Hi, we've been approached by a farm-machinery integrator that sets up equipment for organic rice growers, one grower's fields at a time. They want a small unmanned weeder for flooded paddies. It floats over the young rice, drives itself along the rows and pulls up weed sprouts, in the rows as well as between them, while rooted rice stays put. Rows are 300 mm apart. It should take two rows a pass and work the whole 600 mm strip, with no unworked gap wider than 25 mm across it. The water stands 30 to 80 mm deep over soft mud, and the integrator must be able to set the grip for each field at the bank, with hand tools.

It needs to do 0.5 m/s, turn on the spot at the headland and run three hours on a charge. Satellite positioning uses the site's correction signal at 920 MHz. The electrics have to be IP67. If it drifts into a ditch it must stay afloat, and a hard-wired stop button must cut the motors even if the software hangs. Two people carry it over the banks, so 16 kg at most, and any one lifting point must take 120 N. Keep it within 1,500 x 750 x 500 mm, for their van and for the rows alongside. In the shed it stands on a flat floor, with no weight on its weeding tools.

Expect about 50 a year. We're a small robot workshop: no moulds or press tools at that number, and our largest printer bed is 300 mm square.

# The design

**Fifty millimetres of changing water**

Between 30 and 80 mm of water the hull rises 50 mm, while whatever grips or stirs the mud must stay at one depth. So drive and tools both have to move against the hull. I centre the robot on a lane: the rice stands 150 mm to each side, and the outer lanes are centred at 300 mm. I estimate the drag of hull and tools at 15 to 23 N.

**A hull that cannot fill**

A hollow hull is lighter, but one stone hole could flood its 16 litres. I use 30 mm closed-cell foam between 0.8 mm ASA skins. About 0.54 m² x 31.6 mm, less the raked ends, displaces some 16.3 litres. A 300 mm bay between main and stern floats leaves room for the tools. The bow's underside is raked 12 degrees and the panel turned up by 6, so it slides over rice and rides up a bank. Two 20 x 20 mm slotted aluminium rails, 1,100 mm long, with two cross members between them carry drive, tools and ropes, and slot nuts let fittings be replaced singly.

**Pushing on mud**

A propeller would have to work in 30 mm of weedy water, so I drive on the soil with two lugged wheels. Their speed difference steers. On a fixed axle, lugs that reach 22 mm into the mud would lose it when the hull rises 50 mm. The wheels therefore sit on 168 mm arms that swing 12 degrees down and 33 up: 34 mm down and 77 mm up at the axle.

Two springs pull the arms down, 135 N each on a 36 mm lever, which gives 9.7 N m. The unit's weight adds about 5.1 N m. Together, 14.8 N m / 0.158 m puts 94 N on the lugs. Three spring holes per arm set the pull, and the pin goes in from inboard, so the wheel stays on.

The pivot lies behind the axle, so the push lifts the wheels: 20 N of push takes about 18 N off them. A pivot ahead would reverse that, but would put the cross beam through the control box. At an assumed traction ratio of 0.45, the wheels push about 30 N.

At 20 N each wheel needs 10 N x 0.205 m = 2.1 N m. A 24 V, 30 W motor with 100:1 gearing gives 0.095 x 100 x 0.7 = 6.6 N m; I rate it at 5, with 12 at peak. At 30 rpm the lug tips run at 0.64 m/s.

The wheel is 410 mm across, too big for the printer bed, so it is a hub cross and four rim quarters, each about 262 mm wide.

**One drive, used four times**

Wheels and brushes share one cartridge: motor plate, bearing sleeve, hardened stainless axle, two 6002 bearings and a double-lipped seal. The bearings sit 19 mm apart. A 50 N side push at the lug tip loads each with 50 x 205 / 19 = 540 N, against a static rating of about 2.8 kN. The gearbox carries only torque. A bell on the wheel flange reaches back over the sleeve and keeps weeds off the seal.

**Tools that ride on the soil**

Tools fixed to the hull would miss the mud in deep water and dig in when it is shallow. A powered lift would need a depth sensor. Instead the tool carriage runs freely in slotted uprights, 38 mm down and 65 up, on a 136 x 112 mm skid. About 25 N on that area is 1.6 kPa. The bristles stay 12 mm deep.

Rigid tines in the row would pull rice too. Each brush has 20 nylon tufts that should give way at about 1.2 N. Their radii add up to 0.84 m, so at 0.5 N each in soft mud a brush asks 0.42 N m, and 1.0 N m with every tuft laid over. Its 20 W motor gives 0.064 x 19 x 0.8 = 0.97 N m; I rate it at 0.9, with 1.8 at peak. A fixed hood holds the rice under the disc.

A rake works the middle lane out to 70 mm, the brushes 82 to 198, side rakes 214 to 262, and the wheels 280 to 330. A cross shaft with two levers evens the carriage's sides.

**Dry boxes, and a stop without software**

Control and battery sit in bought IP67 enclosures. Printed motor housings are sealed with O-rings and vented through membranes; a coat of paint, not in the model yet, must close their pores. The satellite antenna stands under a printed cone, the 920 MHz antenna under a thin cover.

Two stop buttons in series, one on each side of the control box, guard the motors. Either one drops the motor relay and shuts the buffer ahead of the motor bridges, both without the controller. A 25.2 V, 10.5 Ah pack holds 265 Wh; at a budget of 65 W, three hours take 195 Wh.

Each motor has one 5 mm lead with a sealed plug pair, held clear of the wet deck in a printed guide. Slack loops allow for the swing and the carriage.

**Making fifty**

ASA printing suits the many odd shapes, with no tooling. On the prints I machine only what printing can't hold: the cover and bush seats in the arms, the pods' bores and the pod lids' grooves. Uprights and skid are lasered and folded 5052 aluminium, and the tool beam is flat. Motor plates, sleeves, axles and wheel flanges are turned. Foam is routed, rails are sawn.

**Putting it together**

Bond the floats, build the frame and join them. Add deck fittings and uprights, lower the carriage between the uprights, then fit its rollers, the side rakes' tufts and the level bar. Screw down the wired boxes, hang the swing unit and pin its springs on the droop stops. Plug in the leads and key on the wheels. The leads part at their plugs, so the swing unit comes off without opening a box.

**Check against the brief**

- Two rows, 600 mm strip: met across the strip; no gap is wider than 20 mm, even from middle to middle of the rake's tufts. At 0.5 m/s tufts on one ring pass 48 mm apart, so coverage along the row is to be tested.
- Lifting sprouts, sparing rice: to be tested.
- 30 to 80 mm of water: travel met, to about 94 mm. Grip is to be tested: on the droop stops I expect only 24 N of push against up to 23 N of drag. The front spring holes raise it to about 27 N.
- Grip set with hand tools: met. A hex key, spanner and spring hook move each spring between its three holes, for about 82, 94 or 106 N on the lugs.
- 0.5 m/s: to be tested. The lug tips run at 0.64 m/s, which leaves 22% for slip in the mud. Turning on the spot: to be tested with the skid down.
- Three hours: met on the 65 W budget; consumption to be tested.
- 920 MHz correction: modem and antenna fitted; reception to be tested.
- Driving itself along the rows: receiver, inertial unit and controller fitted; the steering software isn't in the model yet, and row-keeping is to be tested with it.
- IP67: to be tested, above all on the prints, once they are painted.
- Afloat when adrift: met by volume at 14 kg, with 2.3 litres spare. At the full 16 kg the hull has almost none, though the sealed boxes add about 9 litres. With so little to spare, the trim is to be tested.
- Stop without software: met. A button on the left side only would be out of reach for a helper on the right. A second latching button, in series with the first, therefore sits in the control box's right wall, at the cost of one more hole to seal.
- 16 kg: estimated at 14 kg, to be weighed.
- 120 N a lifting point: the anchor's ledge sees about 2 MPa; the slot nuts' hold is to be pull-tested.
- Size: met, 1,325 x 660 x 410 mm.
- Standing on a floor: to be tested, with the carriage pinned up. To lie flat, the hull would have to push the wheels up 73 mm. Each spring, 19.6 mm longer, would then pull 135 + 2.6 x 19.6 = 186 N, and the lugs would carry (2 x 186 N x 0.036 m + 3.4 N m from the unit's weight) / 0.107 m = 157 N, or about 139 N in the rear spring holes. At 14 kg the robot weighs 137 N, so in the middle holes the wheels should hold hull and tufts up; the rear ones leave only 2 N, and at 16 kg, or 157 N, the middle ones leave nothing and the rear ones fall 18 N short. Pressed flat, the brushes would clear the floor by only 1.2 mm, less up to 0.5 for the pins' play. The outermost side tufts lean by 30 degrees, and the edges of their tips might then just touch: they hang 3 mm x sin 30° = 1.5 mm lower. The carriage's top stops and parking holes must therefore go up by more than the missing 0.8 mm.
- No moulds, 300 mm bed: met; the largest print, a rim quarter, is 262 mm wide.
- 50 a year: not shown; the print hours per robot must be added up and set against your printers.

The level bar is soft: 5 N on one lever, held by the other, twists the shaft by up to 7 mm there, and the levers bend as well. That stays open: before release the shaft must be thicker, with blocks and hubs to suit, and the levers stiffer. A 12 mm shaft would twist by 7 x (8/12)⁴ = 1.4 mm.

design.py (build123d, millimetres) builds the pieces and their assembly, and ends with product, the parts list, where each made piece names the folder of its shop programs. Its other words: bodies: what moves as one, the first standing still; joins: how the copies of a body hold; joints: a tree, each at 0 in the pose drawn; holds_by: the pair that keeps a setting, or hand, or load; lifted: off the floor for this move; stops: copies that meet at the end of a range; loops: pins that close a linkage; rolls: how it runs on the floor; springs: their two ends; cables: drawn only; order: each copy with the way it comes from, and how far; show: about six seconds of the product at work; along: threaded on before the wire is fixed; digs: goes into the ground; yearly: how many are made in a year; spec: the ratings, loads, sizes and flows of such a product; drives: what moves each axis; tools: tool points with their payload; balances: it walks, flies, swims or balances. Part 1 of 4:

FILE: design.py
"""Floating paddy weeding robot: a board hull, two lugged wheels on a sprung swing unit, and two soft brushes on a carriage that rides on the soil.

x runs aft, y to the robot's right, z up. The lugs reach into the mud down to z = 0; its surface lies at SOIL_Z, and the water at about z = 82.
A soft rake works the middle lane, the brushes the two rice rows, and side rakes and wheels the outer lanes.
"""
from math import atan2, cos, degrees, dist, hypot, radians, sin, tan

from build123d import *


SIDES = LEFT, RIGHT = -1, 1
AFT, FORE, UP, DOWN = (1, 0, 0), (-1, 0, 0), (0, 0, 1), (0, 0, -1)
CUT = Mode.SUBTRACT
CLEAR = {2.2: 2.6, 2.9: 3.3, 3: 3.4, 4: 4.5, 4.2: 4.6, 5: 5.5, 6: 6.6}  # clearance holes
PILOT = {2.2: 1.8, 2.9: 2.3, 4.2: 3.4}  # for tapping screws
INSERT = {4: 5.6, 6: 8}  # holes for heat-set inserts, whose knurls are 6.3 and 8.7 across
SOIL_Z = 22

# Hull
DECK_Z, HULL_Y = 105, 272  # the panels' outlines lie inside their edging
EDGE_T, BOW_EDGE_T, BOW_EDGE_R = 3, 6, (4, 5.5)  # EVA strip, flush over core, skins and glue lines, and round above and below at the bow
DECK_T, CORE_T, SOLE_T = 0.8, 30, 0.8  # skins on solid closed-cell foam, which cannot flood
CORE_Z = DECK_Z - DECK_T - CORE_T
BOW_X, BOW_LENGTH, BOW_RISE, BOW_RAKE, BOW_Y = -434, 100, 6, 12, 235
BOW_CORNER, BOW_CORNER_R, BOW_TIP_R = (-56, 212), 40, 240
FORE_Y, SHOULDER_X, SEAM_X, SEAM_GAP = 238, -384, -285, 0.6
BAY_FRONT, BAY_REAR = 192, 498
STERN_CORNER, STERN_TIP = 762, 787
SOLE_BEND, LAP_X, LAP_L = 10, BOW_X + 3, 20  # the bow's sole laps under the main sole, so that no edge faces forward
STERN_RAKE, STERN_KNUCKLE = 17, 556  # the stern float's front is raked from above the waterline
PLUG_D, PLUG_L, PLUG_HOLE, BOLT_WELL = 16, 18, 16.3, 10.5  # inserts in the cores
MAIN_BOLTS, STERN_BOLTS = (-250, -30, 120), (570, 730)
CLEAT_Y, CLEAT_W, CLEAT_HALF, CLEAT_H, CLEAT_SCREW, CLEAT_FLOOR = (-190, 0, 190), 32, 54, 16, 27, 5
BOW_ROD_D, BOW_ROD_WALL = 8, 1
BOW_ROD_L, BOW_ROD_AT = 2 * CLEAT_Y[-1] + CLEAT_W, (BOW_ROD_D / 2 * tan(radians(BOW_RISE / 2)), BOW_ROD_D / 2)

# Frame: 20 x 20 profile with 6 mm slots for M5 slot nuts
RAIL, RAIL_Y, RAIL_FRONT, RAIL_L = 20, 260, -334, 1100
RAIL_Z, RAIL_TOP = DECK_Z + RAIL / 2, DECK_Z + RAIL
RAIL_SLOT = [(3.1, 10), (3.1, 8.5), (6, 8.5), (6, 7), (2.9, 3.9)]
RAIL_LIP, RAIL_BORE, RAIL_PLAY, KEY_HOLE = 1.5, 4.2, 0.2, 4.2
CROSS_L, CROSS_TAP, REAR_CROSS_X = 2 * RAIL_Y - RAIL, 14, 537
SLOT_REACH = 5.6  # how far a screw goes into a slot: through its nut, and 0.5 short of the floor
SEAT = 10 - SLOT_REACH  # what a fitting's M5 x 10 screw clamps
NOSE_X, STERN_CLEAT_X, GUARD_X, ANCHOR_X, ANCHOR_SCREWS = -310, 618, -184, -155, (0, 36)
HORN = [(-8, -26, 14, 17.5), (-3, -27, 14, 18), (2, -27, 14, 18), (8, -24, 13.5, 16.5), (14, -17.5, 12.5, 13.5), (20, -13.5, 12, 11.5),
        (28, -11.5, 11.5, 10.5), (37, -10.5, 11, 10), (47, -9.5, 10, 9), (57, -8.5, 8.5, 8.5)]  # the wheel guard's ovals: height over the rail, front, rear, half width
CLIP_Y, CLIP_SEAT, EYE_Y, ROPE_D, ROPE_Z, ANCHOR_H = 145, 32, 234, 11, 143, 22
ANCHOR_EYE = (52, 22, 8, 7)  # its centre, radius and width
KNOT_Y, KNOT_D, KNOT_H, LEDGE_Z = 234, 24, 22, 8  # the front rope's stopper knots, under the anchors' ledges
BRACKET_L, BRACKET_H, BRACKET_SCREW = 22, 18, 14  # corner brackets of the front cross member

# Drive cartridge, along z from the gearmotor's face
MOTOR_D, MOTOR_PILOT, MOTOR_PCD, MOTOR_SHAFT, MOTOR_SHAFT_L, MOTOR_KEY = 42, 22, 35, 8, 22, 3
WHEEL_GEARBOX_L, ROTOR_GEARBOX_L, CAN_D, CAN_L, ENCODER_D, ENCODER_L, LEAD_R = 46, 39, 38, 57, 34, 15, 20  # three and two stages on a 555 motor; the lead plugs into the encoder's side
WHEEL_MOTOR_L, ROTOR_MOTOR_L = (gearbox + CAN_L + ENCODER_L for gearbox in (WHEEL_GEARBOX_L, ROTOR_GEARBOX_L))
MOTOR_BORE, FLANGE_D, FLANGE_PCD, PLATE_D, PLATE_T, PLATE_LIP, FLANGE_T, SEAT_FLOOR = 42.6, 68, 60, 72, 4, 2, 4, 12
BEARING_BORE, BEARING_D, BEARING_W, END_FLOAT = 15, 32, 9, 0.3  # 6002-2RS C3
BEARING_Z = (PLATE_T, 23)
SLEEVE_D, SLEEVE_END, SLEEVE_NECK = 38, 40.5, 27
SEAL_D, SEAL_W, TRACK_D = 30, 7, 14.95  # DIN 3760 shaft seal 15 x 30 x 7, on a hardened h11 track that the bearing passes freely
RING_BORE, RING_CORD, GROOVE_W, GROOVE_H = 47, 1.5, 2, 1.15
COLLAR_D, HUB_SEAT, HUB_Z, HUB_L = 19, 13, 41.5, 14
AXLE_END = HUB_Z + HUB_L - 0.3
KEY_W, KEY_L, KEY_SINK = 5, 12, 3  # DIN 6885 A 5 x 5
KEY_Z, KEYWAY_TO = HUB_Z + 6.5, HUB_SEAT / 2 + 2.3
COUPLING_BORE, COUPLING_KEYWAY, COUPLING_KEYWAY_TO, END_TAP, END_DRILL = 21, 16.5, 5.4, 12, 16
RELIEF_D, RELIEF_W = 11.2, 2.5  # the slotting tool runs out into this groove
WASHER_D, WASHER_T = 20, 2

# Wheels, along z from the inner face
WHEEL_Y, WHEEL_PHASE = 280, {LEFT: 6.5, RIGHT: 28}
LUG_R, RIM_R, RIM_T, RIM_W, RING_R, WEB_T, COVE_R = 205, 185, 2.5, 50, 163, 14, 42
SPOKES, LUGS, SPOKE_W, HUB_R, JOINT_R = 4, 16, 34, 64, 110
AXLE_Z = LUG_R * cos(radians(180 / LUGS - WHEEL_PHASE[LEFT]))  # the left wheel's lowest lug stands on the floor
LUG_CORNER = 6
TENON = (5, 16, 11)
SPOKE_SEAT_R, SPOKE_NUT_R, RIM_SCREW_R, RIM_GRIP = 160, 98, 174, 9
RIM_SKIN, RIM_HOLLOW = 1.6, (-39, 37.5)  # shut chambers, in degrees from the spoke
HUB_DRAIN = 4  # opens each chamber of the hub to the pocket under the flange
DISC_D, DISC_T, DISC_PCD, BELL_D, BELL_BORE, BELL_NOSE = 108, 4, 80, 45, 39.5, 26  # hub flange with four M6 on an 80 circle
CAP_D, CAP_H, CAP_FLANGE, CAP_PCD, CAP_T = 50, 27, 62, 56, 2.4

# Swing unit: u along the arm from the axle, v across it
ARM_TILT, ARM_L, SWING_RANGE = 20, 168, (-12, 33)
ARM_IN, ARM_OUT, ARM_TOP, ARM_UNDER, ARM_NOSE, ARM_TAIL = 207, 257, 35, 29, -42, 186
PIVOT_X, PIVOT_Z = ARM_L * cos(radians(ARM_TILT)), AXLE_Z - ARM_L * sin(radians(ARM_TILT))
BEAM, BEAM_WALL, BEAM_U, BEAM_V, BEAM_Y, BEAM_SCREW_Y = 20, 1.5, 170, 22, 247, 228
COVER_U, COVER_H, COVER_WALL, COVER_INSET, COVER_GLAND = (-27, 82), 61, 2.4, 5.5, -41
BULGE_U, BULGE_W, BULGE_H = (-22, 48), 44, 12  # room for the encoder and its lead
COVER_SCREWS = [(u, s * (ARM_UNDER - COVER_INSET)) for u in (COVER_U[0] + COVER_INSET, COVER_U[1] - COVER_INSET) for s in SIDES]
COVER_RIM, COVER_GRIP, ARM_RIM = 3, 16, 5  # the rims that carry the seal, and what each cover screw clamps
SEAL_CORD, SEAL_GROOVE_W, COVER_GROOVE_H, COVER_RING_R = 3, 4, 2.25, 24.5  # the cover meets the arm hard and squeezes its O-ring by 25 %
SEAL_WASHER_T, SEAL_WASHER_SET = 2, 1.6  # free and squeezed
TROUGH_U, HATCH_T, ARM_WALL, VENT_AT = (46, 152), 1.5, 3, (-5, 240)
HATCH_SCREWS = [(u, y) for u in (TROUGH_U[0] + 4, TROUGH_U[1] - 4) for y in (ARM_IN + ARM_WALL + 4, ARM_OUT - ARM_WALL - 4)]
PIN_D, PIN_L, BUSH_D, BUSH_COLLAR, BUSH_COLLAR_T, BUSH_PLAY = 10, 20, 14, 20, 1.5, 0.25
BUSH_L = PIN_L - 2 * BUSH_PLAY
BLOCK_W, BLOCK_R, BLOCK_SCREWS = 16, RAIL / 2, (15, 31)
BLOCK_Y = ARM_IN - BUSH_PLAY - BUSH_COLLAR_T - BLOCK_W / 2
PAD_D, PAD_T, DROOP_U, DROOP_W = 12, 3, 72, 20 - SLOT_REACH  # rubber end stops
DROOP_RIB_T, DROOP_RIB_H, LIMBER, LIMBER_Y = 3, 20, 4, 225  # a rib across each arm takes the droop stop's blow; its limber hole lets the water run aft
HEEL_W, RISE_LEVER, RISE_LIP, RISE_W = 16, 56, 4, 8  # each arm's heel lands on a pad on the rail when the wheels are up
SPRING_D, SPRING_WIRE, SPRING_COILS, SPRING_FREE = 18, 2.5, 35, 115  # 15 N of initial tension and 2.6 N/mm: 135 N as drawn; they pull the arms down
SPRING_Y, SPRING_PIN, SPRING_EYE, CHEEK_T, CHEEK_R = 223, (0, -46), 9, 6, 7  # the pin hangs low, so that the coils clear the arm's belly on the droop stops
SPRING_STEP = 10  # three holes set the pull: the front one for deep water or soft mud, the rear one for shallow water

# Uprights and carriage: a across the slot, s along it from the lower stud
SLANT, STUD_X, STUD_Z, STUD_PITCH, LIFT_RANGE = 6, 268, 187, 62, (-38, 65)
UPRIGHT_Y, UPRIGHT_T, UPRIGHT_BEND, UPRIGHT_HALF, UPRIGHT_TOP = 245, 4, 4, 30, 153
UPRIGHT_HEEL, UPRIGHT_SCREWS, SLOT_W = 60, (-20, 46), 23
SLOT_TOP, STOP_S = STUD_PITCH + LIFT_RANGE[1] + 4, 147.5
SLIDER_T, SLIDER_HALF, SLIDER_GAP, ROLLER_S, ROLLER_D, ROLLER_T, ROLLER_PLAY = 13, 21, 1, 74, 30, 5.6, 0.3
RUNNER_D, RUNNER_FLANGE, RUNNER_L, RUNNER_RECESS = 22.6, 27, 14, 14  # the flanged rollers in the slots
STUD_D, STUD_L, STUD_THREAD, STUD_WASHER, WAVE_T = 8, 25, 11, 1.6, 0.5  # ISO 7379 shoulder screws
PLUNGER_AT, PLUNGER_THREAD, PLUNGER_PIN, PLUNGER_STROKE, PLUNGER_LUG = (20.5, 31), 8, 5, 5, 21  # index plungers park the carriage at its top stop
PLUNGER_L, PLUNGER_NUT, PARK_HOLE = SLIDER_T - 0.3, (13, 4), 6  # thin nut M8 x 0.75, and the hole in each upright
TOOL_X, TOOL_Z, TOOL_T, TOOL_W, TOOL_SCREWS, TOOL_SCREW_Y = 265, 133, 4, 32, (-12, 12), 235
POD_Y, POD_R, POD_H, POD_FLARE, POD_WALL, POD_LID_T, POD_RIB, POD_GLAND = 140, 40, 111, 54, 2.4, 5, 17, (16, 66)
POD_VENT_Z, POD_LID_RECESS, POD_FLOOR = 82, 2.6, 5
POD_BORE, POD_COLLAR, POD_RING, POD_GROOVE_D = 61.5, 8, 56, 56.7  # the lid's O-ring seals radially, squeezed by 20 % however the lid lies
POD_SPIGOT_D, POD_SPIGOT_L, POD_RING_Z, POD_GROOVE_W = POD_BORE - 0.3, 8, -4, 3.6
POD_Z = TOOL_Z + FLANGE_T + PLATE_T
POD_SCREWS = [(x, s * abs(x)) for x in (-33, 24.7) for s in SIDES]
ROTOR_HUB, ROTOR_R, ROTOR_T, ROTOR_ROWS, ROTOR_RIB, SKIRT_D, SKIRT_Z = 34, 61, 1.5, 8, (3, 5), 42, (26, 49)
HOOD_R, HOOD_TOP_R, HOOD_WALL, HOOD_BEAD, HOOD_DROP, HOOD_SCREW = ROTOR_R + 2, 37, 1.2, 3, 3, 41  # the hood's rim hangs below the disc
TUFT_D, TUFT_SEAT, TUFT_DEPTH = 6, 9, 12  # 12 nylon bristles of 1.4 mm: a tuft gives way at 1.2 N, which lifts sprouts and spares rooted rice
TUFT_R = (29, 35.5, 42, 48.5, 55)  # the rows take these tracks by turns, so that they leave no ring unswept
SKID_SIZE, SKID_X, SKID_T, SKID_BEND, SKID_RIM, SKID_RISE = (136, 112), 24, 1.2, 2, 22, 40  # the sole, its middle behind the tool beam, and its upturned rim
LEG_T, LEG_TOP, LEG_FOOT = 10, (-11, 11), (-16, 40)
RAKE_X, RAKE_TUFTS, RAKE_PITCH, RAKE_W, RAKE_H, RAKE_SADDLE = 122, 8, 20, 10, 11, 7
FAN_TUFTS, FAN_TIP_Y, FAN_PITCH, FAN_SPLAY, FAN_STEP = 4, 214, 16, 10, 10  # each side rake's tufts stand one behind the other and fan out toward the wheel
FAN_WEB, FAN_FLANGE_T = (215, 221), 3
LEVEL_X, LEVEL_Z, LEVEL_D, LEVEL_L, LEVEL_SCREWS = 455, 144, 8, 534, (-32, -15)
PILLOW_SIDE = [(-53, -10), (19, -10), (19, 12), (15, 12), (15, 19), (7, 26), (-39, 26), (-53, 12)]  # the level block from the side: ramped in front, stepped behind
PILLOW_HALF, PILLOW_NECK, PILLOW_STEP = 15, 8.5, (6, 11)  # its saddle draws in over a sloping step to a narrow crest
LEVER_Y, LEVER_D, LEVER_HOLE, LEVER_L, LEVER_TAIL, LEVER_HUB = 222, 4, 4.1, 205, 7.5, 15
FORK_X, FORK_Z, FORK_GAP, FORK_PIN_L = 285, 171, 8.9, 28
LEVER_TILT = degrees(atan2(FORK_Z - LEVEL_Z, LEVEL_X - FORK_X))

# Boxes, from the middle of their floors: stock hinged enclosures, of which only the holes are cut to order
FOOT_L, FOOT_W, FOOT_T, FOOT_ENDS, FOOT_BOSSES = 244, 20, 8, 113, 80
BOX_Z, BOX_H, LID_H, BOX_WALL, LID_T, BOX_R, BAND, BAND_H = DECK_Z + FOOT_T, 92, 25, 2, 2.4, 6, 5, 8
CORD_D, CORD_GROOVE, CORD_OUT = 4, (5, 3), (BAND - BOX_WALL) / 2  # sponge lid seal, squeezed by 25 %
HINGE_OUT, HINGE_R, HINGE_HALF, HINGE_PIN = 10, 4.5, 12.5, 3
LATCH_OUT, LATCH_DROP, LATCH_OPEN, CATCH_OUT, BOSS_H = 7.5, 22, 40, 9, 8
CONTROL_X, CONTROL_SIZE, CONTROL_HINGE, CONTROL_FEET, CONTROL_OPEN = -219, (140, 200), 65, 59, 151
BATTERY_X, BATTERY_SIZE, BATTERY_HINGE, BATTERY_FEET, BATTERY_OPEN = 14, (200, 250), 80, 110, 112.5
BUTTON_D, BUTTONS, RIGHT_STOP = 16, [(-49, 68), (-19, 30)], (-49, 36)  # the second stop button sits in the right wall, under the vent and ahead of the motor leads
GLAND_D, GLAND_L, GLAND_X, GLAND_Z = 10, 14 + SEAL_WASHER_SET, (-17, 24), 54
PORT_T, BOX_VENT = 3.5, (-50, 64)  # a printed wall under a lock nut, and each box's vent in its right wall
SUPPLY_IN, SUPPLY_OUT, SOCKET_AT = (38, 50), (-15, 22), (-4, 17)
CONE_D, CONE_TOP_D, CONE_H, CONE_CROWN, CONE_FLANGE, CONE_PCD, CONE_FLANGE_T = 104, 88, 101, 12, 124, 114, 5
WHIP_AT, WHIP_H, WHIP_FLANGE, WHIP_PCD, WHIP_BORE, WHIP_FLANGE_T = (-47, 76), 79, 38, 28, 11, 5
GASKET_T, GASKET_SET, CONE_SEAT, WHIP_SEAT = 3, 2, (122, 102), (36, 14)  # closed-cell sponge in a recess of each flange, squeezed by a third round every screw
BACKING_T = 2  # the plate under the lid that takes the covers' nuts
GROUND_D, GROUND_T, ANTENNA_PCD = 90, 1, 30
MODULE_AT, MODULE_SIZE = [(0, -78), (25, 78)], (50, 30, 12)
BOARD_SIZE, BOARD_T, BOARD_Y, BOARD_Z, BOARD_HOLES = (110, 140), 1.6, 12, 15, (50, 53)
SOCKETS = {"left wheel": (GLAND_X[0], -60), "left rotor": (GLAND_X[1], -60), "right wheel": (GLAND_X[0], 60), "right rotor": (GLAND_X[1], 60),
           "supply": (42, 2), "power": (42, -32), "stop": (-48, -24), "right stop": (0, 40), "receiver": (-48, -4), "modem": (-48, 22)}  # on the board
PACK_SIZE, PACK_SOCKET, STRAP_W, STRAP_T = (60, 135, 70), (16, 8, 40), 20, 1.5  # the XT60 socket's width, height and level
TRAY_T, TRAY_BAR, TRAY_HOLES = 3, 12, (45, 80)
PACK_Z = BOSS_H + TRAY_T
FUSE_AT, CHARGE_FUSE_AT, FUSE_BOSS, FUSE_BODY = (-62, TRAY_HOLES[1]), (62, -TRAY_HOLES[1]), 10, (7, 36)
GUIDE_X, GUIDE_Y, GUIDE_SIZE, GUIDE_LIFT, GUIDE_LANE, GUIDE_SLOT = -118, 146, (85, 38, 24), 18, 9.5, 5.6  # it stands clear of the wet deck, with two leads side by side
GUIDE_WALL, GUIDE_SCREW, GUIDE_SEAT, STAND_H, STAND_W = 2, 14, 38, 23, 18  # its screws, and the stand under it
PLUG_PAIR_D, PLUG_PAIR_L = 11, 80  # each motor lead parts at a sealed plug and socket inside the guide
LEAD_Z = STAND_H + PLUG_PAIR_D / 2


# Features
def polar(r, angle):
    return r * cos(radians(angle)), r * sin(radians(angle))


def circle_of(d, count, start=0):
    return [polar(d / 2, start + 360 * k / count) for k in range(count)]


def tilted(a, b, angle):
    """(x, z) of a point in a frame that is turned about y."""
    return a * cos(radians(angle)) + b * sin(radians(angle)), b * cos(radians(angle)) - a * sin(radians(angle))


def slant(a, s):
    return tilted(a, s, SLANT)


def facing(point, way, x=None):
    return Location(Plane(origin=point, z_dir=way, x_dir=x))


def boss(point, way, d, length, mode=Mode.ADD):
    with Locations(facing(point, way)):
        Cylinder(d / 2, length, align=(Align.CENTER, Align.CENTER, Align.MIN), mode=mode)


def bore(point, way, d, depth, lead=0):
    boss(point, way, d, depth, CUT)
    if lead:
        with Locations(facing(point, way)):
            Cone(d / 2 + lead, d / 2, lead, align=(Align.CENTER, Align.CENTER, Align.MIN), mode=CUT)


def block(xs, ys, zs, mode=Mode.ADD):
    with Locations((min(xs), min(ys), min(zs))):
        Box(*(abs(b - a) for a, b in (xs, ys, zs)), align=Align.MIN, mode=mode)


def outline(points, radius=0, plane=Plane.XY):
    with BuildSketch(plane) as sketch:
        with BuildLine():
            Polyline(points, close=True)
        make_face()
        if radius:
            fillet(sketch.vertices(), radius)
    return sketch.sketch


def side_prism(points, y0, y1, radius=0, mode=Mode.ADD):
    """A side view (x, z), extruded from y0 to y1."""
    extrude(outline(points, radius, Plane.XZ.offset(-y0)), y1 - y0, dir=(0, 1, 0), mode=mode)


def turned(profile, mode=Mode.ADD):
    """A half section (r, z), revolved about z."""
    revolve(outline(profile, 0, Plane.XZ), Axis.Z, mode=mode)


def tube(d, inside, z0, z1, mode=Mode.ADD):
    turned([(inside / 2, z0), (d / 2, z0), (d / 2, z1), (inside / 2, z1)], mode)


def slab(size, radius, z0, z1, at=(0, 0), taper=0, mode=Mode.ADD):
    with BuildSketch(Plane.XY.offset(z0)) as sketch:
        with Locations(at):
            RectangleRounded(*size, radius)
    extrude(sketch.sketch, z1 - z0, taper=taper, mode=mode)


def hexagon(spot, flats, height, mode=Mode.ADD):
    with BuildSketch(Plane(spot)) as sketch:
        RegularPolygon(flats / 2, 6, major_radius=False)
    extrude(sketch.sketch, height, mode=mode)


def ring_groove(ring_bore, z, way=1):
    mean = ring_bore + RING_CORD
    tube(mean + GROOVE_W, mean - GROOVE_W, z, z + way * GROOVE_H, CUT)


def port(point, way, d):
    """Takes a gland or vent in a printed wall: its flat seal lies outside, and its nut on a pad inside."""
    with Locations(facing(point, way) * Pos(0, 0, 1)):
        Cone(d / 2 + 2.5 + PORT_T, d / 2 + 3.5, PORT_T - 1, align=(Align.CENTER, Align.CENTER, Align.MIN))
    bore(point, way, d + 0.3, PORT_T)


def pierced(shape, thickness, *holes):
    """A flat piece; each of holes is (diameter, places)."""
    with BuildPart() as piece:
        extrude(shape, thickness, dir=UP)
        for d, places in holes:
            with Locations(*places):
                Hole(d / 2)
    return piece.part


def disc(d):
    with BuildSketch() as sketch:
        Circle(d / 2)
    return sketch.sketch


def folded(root, width, thickness, radius, angle, shape):
    """A sheet's bend and the flange beyond it. root lies on the underside where the bend begins, its x toward the flange."""
    centre = thickness + radius
    section = outline([(-width / 2, 0), (width / 2, 0), (width / 2, thickness), (-width / 2, thickness)], 0, Plane.YZ)
    revolve(root * section, Axis((0, 0, centre), (0, -1, 0)).located(root), angle)
    end = root * Pos(0, 0, centre) * Rot(0, -angle, 0) * Pos(0, 0, -centre)
    extrude(end * shape, thickness, dir=Plane(end).z_dir)


def strip(x0, x1, width):
    return outline([(x0, -width / 2), (x1, -width / 2), (x1, width / 2), (x0, width / 2)])


def mirrored(part):
    with BuildPart() as other:
        mirror(part, about=Plane.XZ)
    return other.part


# Hull
BOW_PLUGS = [(-CLEAT_SCREW, y) for y in CLEAT_Y]
MAIN_POINTS = [(x, s * RAIL_Y) for x in MAIN_BOLTS for s in SIDES]
STERN_POINTS = [(x, s * RAIL_Y) for x in STERN_BOLTS for s in SIDES]
CLEAT_PLUGS = [(BOW_X + CLEAT_SCREW, y) for y in CLEAT_Y]
FOOT_PLUGS = [(CONTROL_X + a * CONTROL_FEET, b * FOOT_ENDS) for a in SIDES for b in SIDES] + [(BATTERY_X + a * FOOT_ENDS, b * BATTERY_FEET) for a in SIDES for b in SIDES]
GUIDE_PLUGS = [(GUIDE_X + a * GUIDE_SCREW, s * GUIDE_Y) for a in SIDES for s in SIDES]
MAIN_PLUGS = CLEAT_PLUGS + FOOT_PLUGS + GUIDE_PLUGS


def bow_outline(stretch=1):
    """A blunt V with round corners; the raked sole is longer than the deck by stretch."""
    x, y = BOW_CORNER
    half = [(x * stretch, y), (0, BOW_Y)]
    with BuildSketch() as sketch:
        add(outline([(-BOW_LENGTH * stretch, 0)] + half + [(x, -y) for x, y in half[::-1]]))
        fillet(sketch.vertices().group_by(Axis.X)[1], BOW_CORNER_R)
        fillet(sketch.vertices().sort_by(Axis.X)[0], BOW_TIP_R / stretch)
    return sketch.sketch


def fore_outline(end):
    half = [(BOW_X, FORE_Y), (SHOULDER_X, HULL_Y), (end, HULL_Y)]
    return outline(half + [(x, -y) for x, y in half[::-1]])


def stern_outline(front=BAY_REAR):
    with BuildSketch() as sketch:
        with BuildLine():
            Polyline((STERN_CORNER, HULL_Y), (front, HULL_Y), (front, -HULL_Y), (STERN_CORNER, -HULL_Y))
            ThreePointArc((STERN_CORNER, -HULL_Y), (STERN_TIP, 0), (STERN_CORNER, HULL_Y))
        make_face()
    return sketch.sketch


def rake_off(x, z, angle, run):
    """Cuts away what lies under a slope that rises forward from (x, z)."""
    side_prism([(x, z), (x, z - 5), (x - run, z - 5), (x - run, z + run * tan(radians(angle)))], -2 * HULL_Y, 2 * HULL_Y, mode=CUT)


def edging(panel):
    with BuildSketch(Plane.XY.offset(-SOLE_T)) as band:
        add(panel)
        offset(amount=EDGE_T)
        add(panel, mode=CUT)
    extrude(band.sketch, SOLE_T + CORE_T + DECK_T, dir=UP)


def make_bow_core():
    with BuildPart() as core:
        add(pierced(bow_outline(), CORE_T, (PLUG_HOLE, BOW_PLUGS)))
        rake_off(0, 0, BOW_RAKE, BOW_LENGTH)
    return core.part


def make_bow_deck():
    return pierced(bow_outline(), DECK_T, (CLEAR[4.2], BOW_PLUGS))


LAP_ANGLE = BOW_RISE + BOW_RAKE
LAP_DROP = SOLE_T + (DECK_T + CORE_T) * (1 - cos(radians(BOW_RISE)))  # from the bow core's heel to the main sole's underside
LAP_RUN = (LAP_DROP - SOLE_BEND * (1 - cos(radians(LAP_ANGLE)))) / sin(radians(LAP_ANGLE))


def bow_sole_outline():
    with BuildSketch() as sketch:
        add(bow_outline(1 / cos(radians(BOW_RAKE))))
        add(strip(0, LAP_RUN, 2 * BOW_Y))
    return sketch.sketch


def make_bow_sole():
    """It spans the seam, whose wedge is filled with the polyurethane glue."""
    with BuildPart() as sole:
        extrude(bow_sole_outline(), SOLE_T, dir=UP)
        folded(Pos(LAP_RUN, 0, 0), 2 * BOW_Y, SOLE_T, SOLE_BEND, LAP_ANGLE, strip(0, LAP_L, 2 * BOW_Y))
    return sole.part


def make_bow_edging():
    """Follows the rake, so that the bow thins to a half-round nose. Its ends butt on the main float."""
    top, past = CORE_T + DECK_T, 4 * BOW_EDGE_T
    with BuildPart() as band:
        with BuildSketch(Plane.XY.offset(top)):
            add(bow_outline())
            offset(amount=BOW_EDGE_T)
        extrude(amount=-top - BOW_EDGE_T)
        rake_off(past, -SOLE_T - past * tan(radians(BOW_RAKE)), BOW_RAKE, BOW_LENGTH + 2 * past)
        for end, radius in zip((-1, 0), BOW_EDGE_R):
            fillet(band.faces().filter_by(GeomType.PLANE).sort_by(SortBy.AREA)[-2:].sort_by(Axis.Z)[end].edges(), radius)
        extrude(bow_outline(), top, both=True, mode=CUT)
        block((0, past), (-BOW_Y, BOW_Y), (-past, top), CUT)
        side_prism([(0, top), (past, top), (past, -past), ((top + past) * tan(radians(BOW_RISE)), -past)], -HULL_Y, HULL_Y, mode=CUT)
    return band.part


def make_main_core():
    return pierced(fore_outline(BAY_FRONT), CORE_T, (PLUG_HOLE, MAIN_POINTS + MAIN_PLUGS))


def make_fore_deck():
    return pierced(fore_outline(SEAM_X - SEAM_GAP), DECK_T, (CLEAR[4.2], CLEAT_PLUGS))


def make_main_deck():
    panel = outline([(SEAM_X, -HULL_Y), (BAY_FRONT, -HULL_Y), (BAY_FRONT, HULL_Y), (SEAM_X, HULL_Y)])
    return pierced(panel, DECK_T, (CLEAR[5], MAIN_POINTS), (CLEAR[4.2], FOOT_PLUGS + GUIDE_PLUGS))


def make_main_sole():
    with BuildPart() as sole:
        add(pierced(fore_outline(BAY_FRONT), SOLE_T, (BOLT_WELL, MAIN_POINTS)))
        block((BOW_X, LAP_X), (-HULL_Y, HULL_Y), (0, SOLE_T), CUT)
    return sole.part


def make_main_edging():
    with BuildPart() as band:
        edging(fore_outline(BAY_FRONT))
        block((BOW_X - 2 * EDGE_T, BOW_X), (-HULL_Y, HULL_Y), (-SOLE_T, CORE_T + DECK_T), CUT)
    return band.part


def make_stern_core():
    with BuildPart() as core:
        add(pierced(stern_outline(), CORE_T, (PLUG_HOLE, STERN_POINTS)))
        rake_off(STERN_KNUCKLE, 0, STERN_RAKE, STERN_KNUCKLE - BAY_REAR + 1)
    return core.part


def make_stern_deck():
    return pierced(stern_outline(), DECK_T, (CLEAR[5], STERN_POINTS))


RAMP_X = STERN_KNUCKLE + SOLE_BEND * tan(radians(STERN_RAKE / 2))
RAMP_L = (RAMP_X - (SOLE_BEND + SOLE_T) * sin(radians(STERN_RAKE)) - BAY_REAR) / cos(radians(STERN_RAKE))


def make_stern_sole():
    """Its front is bent up along the rake, and presses the rice down again behind the bay."""
    with BuildPart() as sole:
        add(pierced(stern_outline(RAMP_X), SOLE_T, (BOLT_WELL, STERN_POINTS)))
        folded(Pos(RAMP_X, 0, 0) * Rot(0, 0, 180), 2 * HULL_Y, SOLE_T, SOLE_BEND, STERN_RAKE, strip(0, RAMP_L, 2 * HULL_Y))
    return sole.part


def make_stern_edging():
    with BuildPart() as band:
        edging(stern_outline())
        rake_off(STERN_KNUCKLE, -SOLE_T, STERN_RAKE, STERN_KNUCKLE - BAY_REAR + 2 * EDGE_T)
    return band.part


def plug_body(length):
    r, end = PLUG_D / 2, CORE_T - length
    turned([(0, end), (r - 0.5, end), (r, end + 0.5), (r, CORE_T), (0, CORE_T)])


def make_hard_point():
    """Carries a rail screw through the foam; the head lies deep in the well, clear of the weeds."""
    with BuildPart() as point:
        plug_body(CORE_T)
        bore((0, 0, 0), UP, CLEAR[5], CORE_T)
        bore((0, 0, 0), UP, BOLT_WELL, CORE_T + DECK_T - SEAT)
    return point.part


def make_deck_plug():
    with BuildPart() as plug:
        plug_body(PLUG_L)
        bore((0, 0, CORE_T), DOWN, PILOT[4.2], 16)
    return plug.part


def make_bow_cleat():
    """Spans the seam and holds the bow panel at its rise; the rod is glued in its groove."""
    def bow(a, h):
        return tilted(-a, h, BOW_RISE)
    with BuildPart() as cleat:
        side_prism([(0, 0), (CLEAT_HALF, 0), (CLEAT_HALF, 3), (4, CLEAT_H), bow(4, CLEAT_H), bow(CLEAT_HALF, 3), bow(CLEAT_HALF, 0)], -CLEAT_W / 2, CLEAT_W / 2, 1.2)
        chamfer(cleat.edges().filter_by(lambda e: abs(e.center().Y) > CLEAT_W / 2 - 0.1), 0.8)
        x, z = BOW_ROD_AT
        bore((x, -CLEAT_W, z), (0, 1, 0), BOW_ROD_D + 0.3, 2 * CLEAT_W)
        block((x - BOW_ROD_D / 2 - 0.15, x + BOW_ROD_D / 2 + 0.15), (-CLEAT_W, CLEAT_W), (-1, z), CUT)
        hollow = [(10, -1), (CLEAT_HALF - 6, -1), (CLEAT_HALF - 6, 2.5), (10, CLEAT_H - 3.6)]  # either side of the screws
        for s in SIDES:
            side_prism(hollow, s * 6, s * (CLEAT_W / 2 - 2), mode=CUT)
            side_prism([bow(a, h) for a, h in hollow], s * 6, s * (CLEAT_W / 2 - 2), mode=CUT)
        for reach, tilt in ((CLEAT_SCREW, 0), (-CLEAT_SCREW, BOW_RISE)):
            (x, z), (i, k) = tilted(reach, CLEAT_FLOOR, tilt), tilted(0, 1, tilt)
            bore((x, 0, z), (i, 0, k), 8.8, CLEAT_H)
            bore((x, 0, z), (-i, 0, -k), CLEAR[4.2], CLEAT_H)
    return cleat.part


def make_bow_rod():
    with BuildPart() as rod:
        tube(BOW_ROD_D, BOW_ROD_D - 2 * BOW_ROD_WALL, -BOW_ROD_L / 2, BOW_ROD_L / 2)
    return rod.part


# Frame
def rail_section():
    side = [(9.3, 10)] + RAIL_SLOT + [(-a, b) for a, b in RAIL_SLOT[::-1]] + [(-9.3, 10)]
    points = []
    for _ in range(4):
        points += side
        side = [(-b, a) for a, b in side]
    return points


def profile_bar(length):
    with BuildSketch(Plane.YZ) as section:
        add(outline(rail_section()))
        Circle(RAIL_BORE / 2, mode=CUT)
    extrude(section.sketch, length)


RAIL_HOLES = [x - RAIL_FRONT for x in (PIVOT_X, REAR_CROSS_X)]


def make_rail():
    """The cross holes pass the key for the cross members' blind joints."""
    with BuildPart() as rail:
        profile_bar(RAIL_L)
        for x in RAIL_HOLES:
            bore((x, -RAIL / 2, 0), (0, 1, 0), KEY_HOLE, RAIL)
    return rail.part


def make_cross_member():
    with BuildPart() as member:
        profile_bar(CROSS_L)
        bore((0, 0, 0), AFT, 5, CROSS_TAP)
        bore((CROSS_L, 0, 0), FORE, 5, CROSS_TAP)
    return member.part


def rail_way(x0, x1):
    """Rail fittings have their origin on the rail's top face; this is the room for the rail."""
    half = RAIL / 2 + RAIL_PLAY
    block((x0, x1), (-half, half), (-RAIL - 1, 0), CUT)


def screw_seat(x, y=0):
    bore((x, y, -1), UP, CLEAR[5], SEAT + 1)
    bore((x, y, SEAT), UP, BOLT_WELL, 80)


def make_rail_nose():
    with BuildPart() as nose:
        side_prism([(-48, -RAIL), (23, -RAIL), (23, 7), (-26, 7), (-48, -14)], -14, 14)
        chamfer(nose.edges().filter_by(lambda e: abs(e.center().Y) > 13.9 and e.center().Z > -15 and e.center().X < 20), 1.2)
        rail_way(RAIL_FRONT - NOSE_X - RAIL_PLAY, 24)
        side_prism([(-45, -RAIL), (-27, -RAIL), (-27, 2), (-45, -15)], -11, 11, mode=CUT)  # open to the deck
        screw_seat(0)
    return nose.part


def make_stern_cleat():
    with BuildPart() as cleat:
        side_prism([(-23, -RAIL), (54, -RAIL), (54, -15), (30, 8), (-23, 8)], -15, 15)
        chamfer(cleat.edges().filter_by(lambda e: abs(e.center().Y) > 14.9 and e.center().Z > -15 and e.center().X > -20), 1.2)
        rail_way(-24, 55)
        block((37, 55), (-RAIL / 2 - RAIL_PLAY, RAIL / 2 + RAIL_PLAY), (0, 8), CUT)  # the ramp ends blunt on the rail
        side_prism([(9, 0), (35, 0), (29, 6), (15, 6)], -RAIL / 2, RAIL / 2, mode=CUT)
        screw_seat(0)
    return cleat.part


def make_wheel_guard():
    """A horn on a flared foot, which turns the seedlings aside before they reach the gap between hull and wheel."""
    with BuildPart() as guard:
        for z, front, rear, half in HORN:
            with BuildSketch(Plane.XY.offset(z)):
                with Locations(((front + rear) / 2, 0)):
                    Ellipse((rear - front) / 2, half)
        loft()
        fillet(guard.faces().sort_by(Axis.Z)[-1].edges(), 1.5)
        rail_way(-40, 20)
        screw_seat(0)
    return guard.part


def make_right_rope_anchor():
    """The rope goes down through the ledge and ends in a stopper knot; the small eye takes a mooring line."""
    reach, (x, z, r, width) = RAIL_Y - KNOT_Y, ANCHOR_EYE
    with BuildPart() as anchor:
        side_prism([(-14, 0), (62, 0), (62, 8), (33, 8), (14, ANCHOR_H), (-14, ANCHOR_H)], -10, 10)
        block((x - r, x + r), (10 - width, 10), (0, z))
        boss((x, 10, z), (0, -1, 0), 2 * r, width)
        bore((x, 10, z), (0, -1, 0), 6, width)
        block((-14, 14), (-reach, 0), (LEDGE_Z, ANCHOR_H))
        boss((0, -reach, LEDGE_Z), UP, 28, ANCHOR_H - LEDGE_Z)
        bore((0, -reach, ANCHOR_H), DOWN, ROPE_D + 1, ANCHOR_H - LEDGE_Z, 2)
        for x in ANCHOR_SCREWS:
            screw_seat(x)
    return anchor.part


def make_left_rope_anchor():
    return mirrored(make_right_rope_anchor())


def make_rope_clip():
    """The rope is pushed in past the barbs."""
    gap = ROPE_D / 2 + 0.7
    with BuildPart() as clip:
        half = [(11.5, 0), (11.5, 48), (9.5, 50), (7, 50), (5, 45), (gap, 41), (gap, CLIP_SEAT)]
        side_prism(half + [(-x, z) for x, z in half[::-1]], -10, 10)
        bore((0, -10, CLIP_SEAT), (0, 1, 0), 2 * gap, 20)
        bore((0, 0, 0), UP, CLEAR[5], SEAT)
        bore((0, 0, SEAT), UP, BOLT_WELL, CLIP_SEAT - SEAT)
    return clip.part


# Drive cartridge
FLANGE_HOLES, MOTOR_HOLES = circle_of(FLANGE_PCD, 4, 45), circle_of(MOTOR_PCD, 4)
SEAL_Z, BEARING_END, FLANGE_TOP = SLEEVE_END - SEAL_W, BEARING_Z[1] + BEARING_W + END_FLOAT, PLATE_T + FLANGE_T
JOURNAL_D, SEAT_D = BEARING_BORE + 0.005, BEARING_D + 0.01  # k5 and H7: the outer rings can slide, so nothing pinches the balls


def countersink_d(size):
    """For an ISO 10642 head."""
    return round(2.24 * size, 2)


def countersink(point, way, size):
    head = countersink_d(size)
    with Locations(facing(point, way)):
        Cone(head / 2, CLEAR[size] / 2, (head - CLEAR[size]) / 2, align=(Align.CENTER, Align.CENTER, Align.MIN), mode=CUT)


PLATE_BORE = [(FLANGE_D / 2 + 0.4, PLATE_T + PLATE_LIP), (FLANGE_D / 2, PLATE_T + PLATE_LIP - 0.4), (FLANGE_D / 2, PLATE_T), (MOTOR_PILOT / 2, PLATE_T), (MOTOR_PILOT / 2, 0)]


def make_motor_plate():
    """Its bore centres the gearmotor and its lip the sleeve, so that shaft and axle are in line."""
    with BuildPart() as plate:
        turned(PLATE_BORE + [(PLATE_D / 2, 0), (PLATE_D / 2, PLATE_T + PLATE_LIP)])
        ring_groove(RING_BORE, 0)
        for x, y in FLANGE_HOLES + MOTOR_HOLES:
            bore((x, y, 0), UP, CLEAR[4], PLATE_T)
        for x, y in MOTOR_HOLES:
            countersink((x, y, PLATE_T), DOWN, 4)
    return plate.part


SPIGOT_R = FLANGE_D / 2 - 0.025  # f7 in the plate's H8; the gearbox's shaft has more play than that
SLEEVE_OUTSIDE = [(SPIGOT_R, PLATE_T), (SPIGOT_R, FLANGE_TOP), (SLEEVE_D / 2, FLANGE_TOP), (SLEEVE_D / 2, SLEEVE_END - 0.5), (SLEEVE_D / 2 - 0.5, SLEEVE_END)]
SLEEVE_SEAL_BORE = [(SEAL_D / 2 + 0.5, SLEEVE_END), (SEAL_D / 2, SLEEVE_END - 0.8), (SEAL_D / 2, SEAL_Z), (SLEEVE_NECK / 2, SEAL_Z)]
SLEEVE_BEARING_BORE = [(SEAT_D / 2 + 0.3, PLATE_T), (SEAT_D / 2, PLATE_T + 0.5), (SEAT_D / 2, BEARING_END), (SLEEVE_NECK / 2, BEARING_END)]


def make_bearing_sleeve():
    with BuildPart() as sleeve:
        turned(SLEEVE_OUTSIDE + SLEEVE_SEAL_BORE + SLEEVE_BEARING_BORE[::-1])
        ring_groove(RING_BORE, PLATE_T)
        for x, y in FLANGE_HOLES:
            bore((x, y, PLATE_T), UP, CLEAR[4], FLANGE_T)
    return sleeve.part


AXLE_INNER = [(JOURNAL_D / 2 - 0.4, PLATE_T), (JOURNAL_D / 2, PLATE_T + 0.6), (JOURNAL_D / 2, PLATE_T + BEARING_W), (COLLAR_D / 2, PLATE_T + BEARING_W)]
AXLE_OUTER = [(HUB_SEAT / 2 - 0.5, AXLE_END), (HUB_SEAT / 2 - 0.01, AXLE_END - 0.5), (HUB_SEAT / 2 - 0.01, HUB_Z), (TRACK_D / 2 - 0.25, HUB_Z),
              (TRACK_D / 2, HUB_Z - 0.9), (TRACK_D / 2, BEARING_END + 0.3), (JOURNAL_D / 2, BEARING_END), (JOURNAL_D / 2, BEARING_Z[1]), (COLLAR_D / 2, BEARING_Z[1])]


def make_axle():
    """Its bored and keyed end is the coupling to the gearmotor."""
    with BuildPart() as axle:
        turned([(0, PLATE_T)] + AXLE_INNER + AXLE_OUTER[::-1] + [(0, AXLE_END)])
        bore((0, 0, PLATE_T), UP, MOTOR_SHAFT, COUPLING_BORE, 0.3)
        bore((0, 0, PLATE_T), UP, MOTOR_SHAFT - 0.2, COUPLING_BORE + 0.6)
        block((0, COUPLING_KEYWAY_TO), (-MOTOR_KEY / 2, MOTOR_KEY / 2), (PLATE_T, PLATE_T + COUPLING_KEYWAY), CUT)
        bore((0, 0, PLATE_T + COUPLING_KEYWAY), UP, RELIEF_D, RELIEF_W)
        bore((0, 0, AXLE_END), DOWN, 5, END_TAP)
        bore((0, 0, AXLE_END), DOWN, 4.2, END_DRILL)
        with BuildSketch(Plane.YZ.offset(HUB_SEAT / 2 - KEY_SINK)):
            with Locations((0, KEY_Z)):
                SlotOverall(KEY_L, KEY_W, rotation=90)
        extrude(amount=KEY_W, mode=CUT)
    return axle.part


def make_end_washer():
    return pierced(disc(WASHER_D), WASHER_T, (CLEAR[5], [(0, 0)]))


def hub_bore(d, key_w, z0, z1):
    bore((0, 0, z0), UP, d, z1 - z0)
    block((0, KEYWAY_TO), (-key_w / 2, key_w / 2), (z0, z1), CUT)


# Wheels
WHEEL_Z = WHEEL_Y - ARM_OUT
DISC_HOLES, CAP_HOLES = circle_of(DISC_PCD, 4, 45), circle_of(CAP_PCD, 4)
BELL_OUTSIDE = [(BELL_NOSE / 2, HUB_Z + HUB_L), (BELL_NOSE / 2, HUB_Z + 3), (BELL_D / 2 - 1, HUB_Z + 3), (BELL_D / 2, HUB_Z + 2), (BELL_D / 2, WHEEL_Z), (DISC_D / 2, WHEEL_Z)]
BELL_INSIDE = [(BELL_BORE / 2 + 0.5, WHEEL_Z - DISC_T), (BELL_BORE / 2, WHEEL_Z - DISC_T + 0.5), (BELL_BORE / 2, HUB_Z), (HUB_SEAT / 2, HUB_Z)]

def make_wheel_flange():
    """The bell reaches back over the sleeve and keeps weeds off the seal."""
    with BuildPart() as flange:
        turned(BELL_OUTSIDE + [(DISC_D / 2, WHEEL_Z - DISC_T)] + BELL_INSIDE + [(HUB_SEAT / 2, HUB_Z + HUB_L)])
        hub_bore(HUB_SEAT, KEY_W, HUB_Z, HUB_Z + HUB_L)
        for x, y in DISC_HOLES:
            bore((x, y, WHEEL_Z), DOWN, CLEAR[6], DISC_T)
            countersink((x, y, WHEEL_Z - DISC_T), UP, 6)
    return flange.part


def gabled(a, b):
    """Section of a chamber in a spoke, whose roof prints without support"""
    eaves = RIM_SKIN + 0.4 * (b - a)
    return [(a, WEB_T - RIM_SKIN), (a, eaves), ((a + b) / 2, RIM_SKIN), (b, eaves), (b, WEB_T - RIM_SKIN)]


def make_wheel_hub():
    with BuildPart() as hub:
        with BuildSketch() as cross:
            Circle(HUB_R)
            Rectangle(2 * JOINT_R, SPOKE_W)
            Rectangle(SPOKE_W, 2 * JOINT_R)
            fillet(cross.vertices().filter_by(lambda v: abs(hypot(v.X, v.Y) - HUB_R) < 0.1), 5)
        extrude(amount=WEB_T)
        bore((0, 0, 0), UP, BELL_D + 0.3, WEB_T, 0.6)
        with BuildSketch() as pockets:  # shut by the flange
            Circle(DISC_D / 2 - 3)
            Circle(CAP_PCD / 2 + 4, mode=CUT)
            with PolarLocations(0, 2, 45, 180):
                Rectangle(DISC_D, 16, mode=CUT)
            fillet(pockets.vertices(), 3)
        extrude(amount=WEB_T - 2, mode=CUT)
        rib, edge, root, end = 6, SPOKE_W / 2 - RIM_SKIN, DISC_D / 2, JOINT_R - TENON[0] - 2
        for k in range(SPOKES):
            for a, b, reach in ((-edge, -rib, end), (RIM_SKIN - rib, rib - RIM_SKIN, SPOKE_NUT_R - 14), (rib, edge, end)):
                extrude(outline(gabled(a, b), 0, Plane.YZ.rotated((0, 0, 360 * k / SPOKES)).offset(root)), reach - root, mode=CUT)
                with Locations(Rot(0, 0, 360 * k / SPOKES)):
                    bore((root, (a + b) / 2, WEB_T / 2), FORE, HUB_DRAIN, 8)
        with PolarLocations(0, SPOKES):
            block((JOINT_R - TENON[0] - 0.3, JOINT_R), (-TENON[1] / 2 - 0.15, TENON[1] / 2 + 0.15), (0, TENON[2] + 0.3), CUT)
            block((SPOKE_NUT_R - 6.6, SPOKE_NUT_R), (-4.15, 4.15), (0, WEB_T / 2 + 4.8), CUT)
            bore((JOINT_R, 0, WEB_T / 2), FORE, CLEAR[5], 24)
        for x, y in DISC_HOLES:
            bore((x, y, 0), UP, INSERT[6], 12)
        for x, y in CAP_HOLES:
            bore((x, y, WEB_T), DOWN, PILOT[2.2], 9)
    return hub.part


def quarter_turned(part):
    """The same piece with its long side along x, as it lies on the printer."""
    with BuildPart() as piece:
        add(part, rotation=(0, 0, 90))
    return piece.part


def rim_chambers():
    """The room in rim and spoke; a bulkhead stands under each lug, and a sleeve round each screw."""
    half, inner, outer = 180 / SPOKES, RING_R + RIM_SKIN, RIM_R - RIM_SKIN
    with BuildPart() as room:
        with BuildSketch(Plane.XZ.rotated((0, 0, RIM_HOLLOW[0]))):
            with BuildLine():
                Polyline((inner, WEB_T - 1), (inner, RIM_SKIN), (outer, RIM_SKIN), (outer, 38), (outer - 1, 38))
                RadiusArc((outer - 1, 38), (inner, WEB_T - 1), COVE_R + RIM_SKIN)
            make_face()
        revolve(axis=Axis.Z, revolution_arc=RIM_HOLLOW[1] - RIM_HOLLOW[0])
        for s in SIDES:
            block((JOINT_R + 4, RING_R - 3), (s * 4.6, s * (SPOKE_W / 2 - RIM_SKIN)), (RIM_SKIN, WEB_T - RIM_SKIN))
        with PolarLocations(0, LUGS // SPOKES, 180 / LUGS - half, 2 * half):
            block((RING_R - 1, RIM_R), (-RIM_SKIN / 2, RIM_SKIN / 2), (0, RIM_W), CUT)
        block((SPOKE_SEAT_R - 8, RIM_R), (-6.2, 6.2), (0, WEB_T - 0.8), CUT)
        with Locations(Rot(0, 0, -half)):
            block((RIM_SCREW_R - 5.4, RIM_R), (0, 76), (0, WEB_T - 1.6), CUT)
        sleeve = [(RIM_SCREW_R - 4.3, 0), (RIM_R + 2, 0), (RIM_R + 2, 27.5), (RIM_SCREW_R - 4.3, 10.5)]
        extrude(outline(sleeve, 0, Plane.XZ.rotated((0, 0, -half)).offset(-42)), -32, mode=CUT)
    return room.part


def make_rim_segment():
    """A quarter of the rim with the outer part of its spoke."""
    half, outer = 180 / SPOKES, RIM_R - RIM_T
    with BuildPart() as segment:
        with BuildSketch() as web:
            Circle(RIM_R)
            Circle(RING_R, mode=CUT)
            with Locations((JOINT_R, 0)):
                Rectangle(RING_R + 4 - JOINT_R, SPOKE_W, align=(Align.MIN, Align.CENTER))
            add(outline([(0, 0), polar(2 * RIM_R, -half), polar(2 * RIM_R, half)]), mode=Mode.INTERSECT)
            fillet(web.vertices().filter_by(lambda v: abs(abs(v.Y) - SPOKE_W / 2) < 0.01 and v.X > JOINT_R + 1), 4)
        extrude(amount=WEB_T)
        with BuildSketch(Plane.XZ.rotated((0, 0, -half))):
            with BuildLine():
                Polyline((RING_R, WEB_T), (RIM_R, WEB_T), (RIM_R, RIM_W), (outer, RIM_W))
                RadiusArc((outer, RIM_W), (RING_R, WEB_T), COVE_R)
            make_face()
        revolve(axis=Axis.Z, revolution_arc=2 * half)
        add(rim_chambers(), mode=CUT)
        block((JOINT_R - TENON[0], JOINT_R), (-TENON[1] / 2, TENON[1] / 2), (0, TENON[2]))
        flank = [(RIM_R - 1, 6), (RIM_R + 4, 2.5), (LUG_R, 1.5)]
        with BuildSketch():
            with PolarLocations(0, LUGS // SPOKES, 180 / LUGS - half, 2 * half):
                Polygon(*[(r, -t) for r, t in flank], *flank[::-1], align=None)
        extrude(amount=RIM_W)
        with BuildSketch(Plane.XZ) as tips:
            with Locations((RIM_R, 0)):
                Rectangle(LUG_R - RIM_R + 1, RIM_W, align=Align.MIN)
            chamfer(tips.vertices().group_by(Axis.X)[-1], LUG_CORNER)
            with Locations((RIM_R, 0)):
                Rectangle(RIM_R, RIM_W, align=(Align.MAX, Align.MIN))
        revolve(axis=Axis.Z, mode=Mode.INTERSECT)
        bore((SPOKE_SEAT_R, 0, WEB_T / 2), FORE, CLEAR[5], RIM_R - JOINT_R)
        bore((SPOKE_SEAT_R, 0, WEB_T / 2), AFT, 9.2, 30)
        with Locations(Rot(0, 0, half)):
            bore((RIM_SCREW_R, 0, WEB_T / 2), (0, -1, 0), CLEAR[4], 19)
            block((RIM_SCREW_R - 4.3, RIM_R + 1), (-RIM_GRIP - 5.4, -RIM_GRIP), (WEB_T / 2 - 3.65, WEB_T / 2 + 3.65), CUT)
        with Locations(Rot(0, 0, -half)):
            bore((RIM_SCREW_R, 0, WEB_T / 2), (0, 1, 0), CLEAR[4], RIM_GRIP)
            bore((RIM_SCREW_R, RIM_GRIP, WEB_T / 2), (0, 1, 0), 7.6, 72)
        low, high = WEB_T / 2 - 3.8, WEB_T / 2 + 3.8
        mouth = [(RIM_SCREW_R - 2.7, low + 1.1), (RIM_SCREW_R, low), (RIM_R, low), (RIM_R, high + 12), (RIM_SCREW_R - 2.7, high - 1.1)]
        extrude(outline(mouth, 0, Plane.XZ.rotated((0, 0, -half)).offset(-44)), -28, mode=CUT)
    return quarter_turned(segment.part)


def make_hub_cap():
    r, inner = CAP_D / 2, BELL_D / 2 + 0.3
    with BuildPart() as cap:
        turned([(inner, 0), (CAP_FLANGE / 2, 0), (CAP_FLANGE / 2, CAP_T), (r, CAP_T), (r, CAP_H), (0, CAP_H), (0, CAP_H - CAP_T), (inner - 4, CAP_H - CAP_T), (inner, CAP_H - CAP_T - 4)])
        fillet(cap.edges().filter_by(GeomType.CIRCLE).sort_by(Axis.Z)[-1], 4)
        for x, y in CAP_HOLES:
            bore((x, y, 0), UP, CLEAR[2.2], CAP_T)
    return cap.part


# Swing unit
def cartridge_seat(spot):
    """Bore and insert holes for a drive cartridge, whose O-ring seals on the smooth face that lay on the printer's bed; spot's z points into the housing."""
    with Locations(spot):
        bore((0, 0, 0), UP, MOTOR_BORE, SEAT_FLOOR, 0.4)
        for x, y in FLANGE_HOLES:
            bore((x, y, 0), UP, INSERT[4], 10)


RAISED, DROOPED = ARM_TILT + SWING_RANGE[1], ARM_TILT + SWING_RANGE[0]
RISE_X, RISE_Z = PIVOT_X + RISE_LEVER, RAIL_TOP + RISE_LIP


def make_right_arm():
    with BuildPart() as arm:
        side_prism([(ARM_NOSE, ARM_TOP), (ARM_NOSE, -ARM_UNDER), (COVER_U[1], -ARM_UNDER), (ARM_L + 2, -21), (ARM_TAIL, -9), (ARM_TAIL, ARM_TOP)], ARM_IN, ARM_OUT, 2.5)
        side_prism([(TROUGH_U[0], ARM_TOP), (TROUGH_U[0], ARM_WALL - ARM_UNDER), (COVER_U[1], ARM_WALL - ARM_UNDER), (TROUGH_U[1], -19.5), (TROUGH_U[1], ARM_TOP)], ARM_IN + ARM_WALL, ARM_OUT - ARM_WALL, mode=CUT)
        block((TROUGH_U[0], COVER_U[1] + 2), (ARM_IN, ARM_IN + ARM_RIM), (ARM_WALL - ARM_UNDER, ARM_UNDER))
        rib, floor = (DROOP_U - DROOP_RIB_T / 2, DROOP_U + DROOP_RIB_T / 2), ARM_WALL - ARM_UNDER
        block(rib, (ARM_IN + ARM_RIM, ARM_OUT - ARM_WALL), (floor, floor + DROOP_RIB_H))
        block(rib, (LIMBER_Y - LIMBER / 2, LIMBER_Y + LIMBER / 2), (floor, floor + LIMBER), CUT)
        for u, y in HATCH_SCREWS:
            block((u - 4, u + 4), (y - 4, y + 4), (ARM_TOP - 14, ARM_TOP))
            bore((u, y, ARM_TOP), DOWN, PILOT[2.9], 10)
        with BuildSketch(Plane.XZ.offset(-ARM_IN - ARM_RIM)) as room:  # round the gearbox
            add(cover_outline(COVER_WALL))
            with Locations((TROUGH_U[0] - ARM_WALL, 0)):
                Rectangle(ARM_L, ARM_L, align=(Align.MIN, Align.CENTER), mode=CUT)
        extrude(room.sketch, ARM_OUT - ARM_IN - ARM_RIM - SEAT_FLOOR, dir=(0, 1, 0), mode=CUT)
        bore((0, ARM_IN, 0), (0, 1, 0), MOTOR_BORE, ARM_RIM)
        block((0, TROUGH_U[0] - ARM_WALL), (ARM_IN, ARM_IN + ARM_RIM), (-MOTOR_BORE / 2, MOTOR_BORE / 2), CUT)
        groove = cover_oval(COVER_RING_R + SEAL_GROOVE_W / 2) - cover_oval(COVER_RING_R - SEAL_GROOVE_W / 2)
        extrude(Plane.XZ.offset(-ARM_IN) * groove, COVER_GROOVE_H, dir=(0, 1, 0), mode=CUT)
        block((FLANGE_PCD / 2, TROUGH_U[0] - ARM_WALL), (ARM_IN + ARM_RIM, ARM_OUT - 5), (COVER_WALL - ARM_UNDER, ARM_UNDER - COVER_WALL), CUT)
        block((ARM_NOSE + ARM_WALL, COVER_U[0] - 1), (ARM_IN + ARM_WALL, ARM_OUT - ARM_WALL), (-ARM_UNDER, ARM_TOP - ARM_WALL), CUT)  # open below
        boss((*VENT_AT, ARM_TOP), DOWN, 14, 12)
        for u, v in COVER_SCREWS:
            boss((u, ARM_IN + COVER_GROOVE_H, v), (0, 1, 0), 10, 11)
            bore((u, ARM_IN, v), (0, 1, 0), INSERT[4], 11)
        landing = RISE_Z + PAD_T - PIVOT_Z
        heel = [tilted(x, z, -RAISED) for x, z in ((2, landing), (RISE_LEVER + 9, landing), (RISE_LEVER + 9, landing + 8))]
        side_prism([(ARM_L + u, v) for u, v in heel] + [(ARM_TAIL - 8, ARM_TOP)], ARM_OUT - HEEL_W, ARM_OUT, 2.5)
        u, v = SPRING_PIN
        for y in (ARM_IN, 2 * SPRING_Y - ARM_IN - CHEEK_T):
            side_prism([(u - SPRING_STEP - 14, -ARM_UNDER), (u - SPRING_STEP - 5, v - CHEEK_R), (u + SPRING_STEP + 5, v - CHEEK_R), (TROUGH_U[0], -ARM_UNDER)], y, y + CHEEK_T)  # its toe ends under the bulkhead
            for k in (-1, 0, 1):
                bore((u + k * SPRING_STEP, y, v), (0, 1, 0), CLEAR[5], CHEEK_T)
        cartridge_seat(facing((0, ARM_OUT, 0), (0, -1, 0), AFT))
        bore((*VENT_AT, ARM_TOP), DOWN, INSERT[6], 11)
        bore((*VENT_AT, ARM_TOP), DOWN, 3, 20)
        bore((ARM_L, ARM_IN, 0), (0, 1, 0), BUSH_D, BUSH_L, 0.5)
        bore((ARM_L, ARM_OUT, 0), (0, -1, 0), 17, ARM_OUT - ARM_IN - BUSH_L + BUSH_COLLAR_T + 0.6, 0.5)
        half = BEAM / 2 + 0.15
        block((BEAM_U - half, BEAM_U + half), (ARM_IN, BEAM_Y), (BEAM_V - half, BEAM_V + half), CUT)
        chamfer(arm.edges().filter_by(lambda e: abs(e.center().Y - ARM_IN) < 0.01 and abs(hypot(e.center().X - BEAM_U, e.center().Z - BEAM_V) - half) < 0.01), 0.6)
        bore((ARM_TAIL, BEAM_SCREW_Y, BEAM_V), FORE, CLEAR[4], ARM_TAIL - TROUGH_U[1])
        bore((TROUGH_U[1] - 4, BEAM_SCREW_Y, 0), DOWN, 4, ARM_UNDER)  # drain
    return arm.part


def make_left_arm():
    return mirrored(make_right_arm())


def make_arm_hatch():
    with BuildSketch() as panel:
        with Locations((sum(TROUGH_U) / 2, 0)):
            RectangleRounded(TROUGH_U[1] - TROUGH_U[0] + 6, ARM_OUT - ARM_IN - 2, 3)
    return pierced(panel.sketch, HATCH_T, (CLEAR[2.9], [(u, y - (ARM_IN + ARM_OUT) / 2) for u, y in HATCH_SCREWS]))


def cover_outline(inset=0):
    with BuildSketch() as sketch:
        with Locations((sum(COVER_U) / 2, 0)):
            RectangleRounded(COVER_U[1] - COVER_U[0] - 2 * inset, 2 * (ARM_UNDER - inset), 4 - inset * 0.75)
        if inset:
            with Locations(*COVER_SCREWS):
                RectangleRounded(12, 12, 2, mode=CUT)
    return sketch.sketch


def cover_oval(r):
    """Runs round the motor and inside the cover's screws."""
    with BuildSketch() as sketch:
        with Locations((sum(COVER_U) / 2, 0)):
            SlotCenterToCenter(sum(COVER_U), 2 * r)
    return sketch.sketch
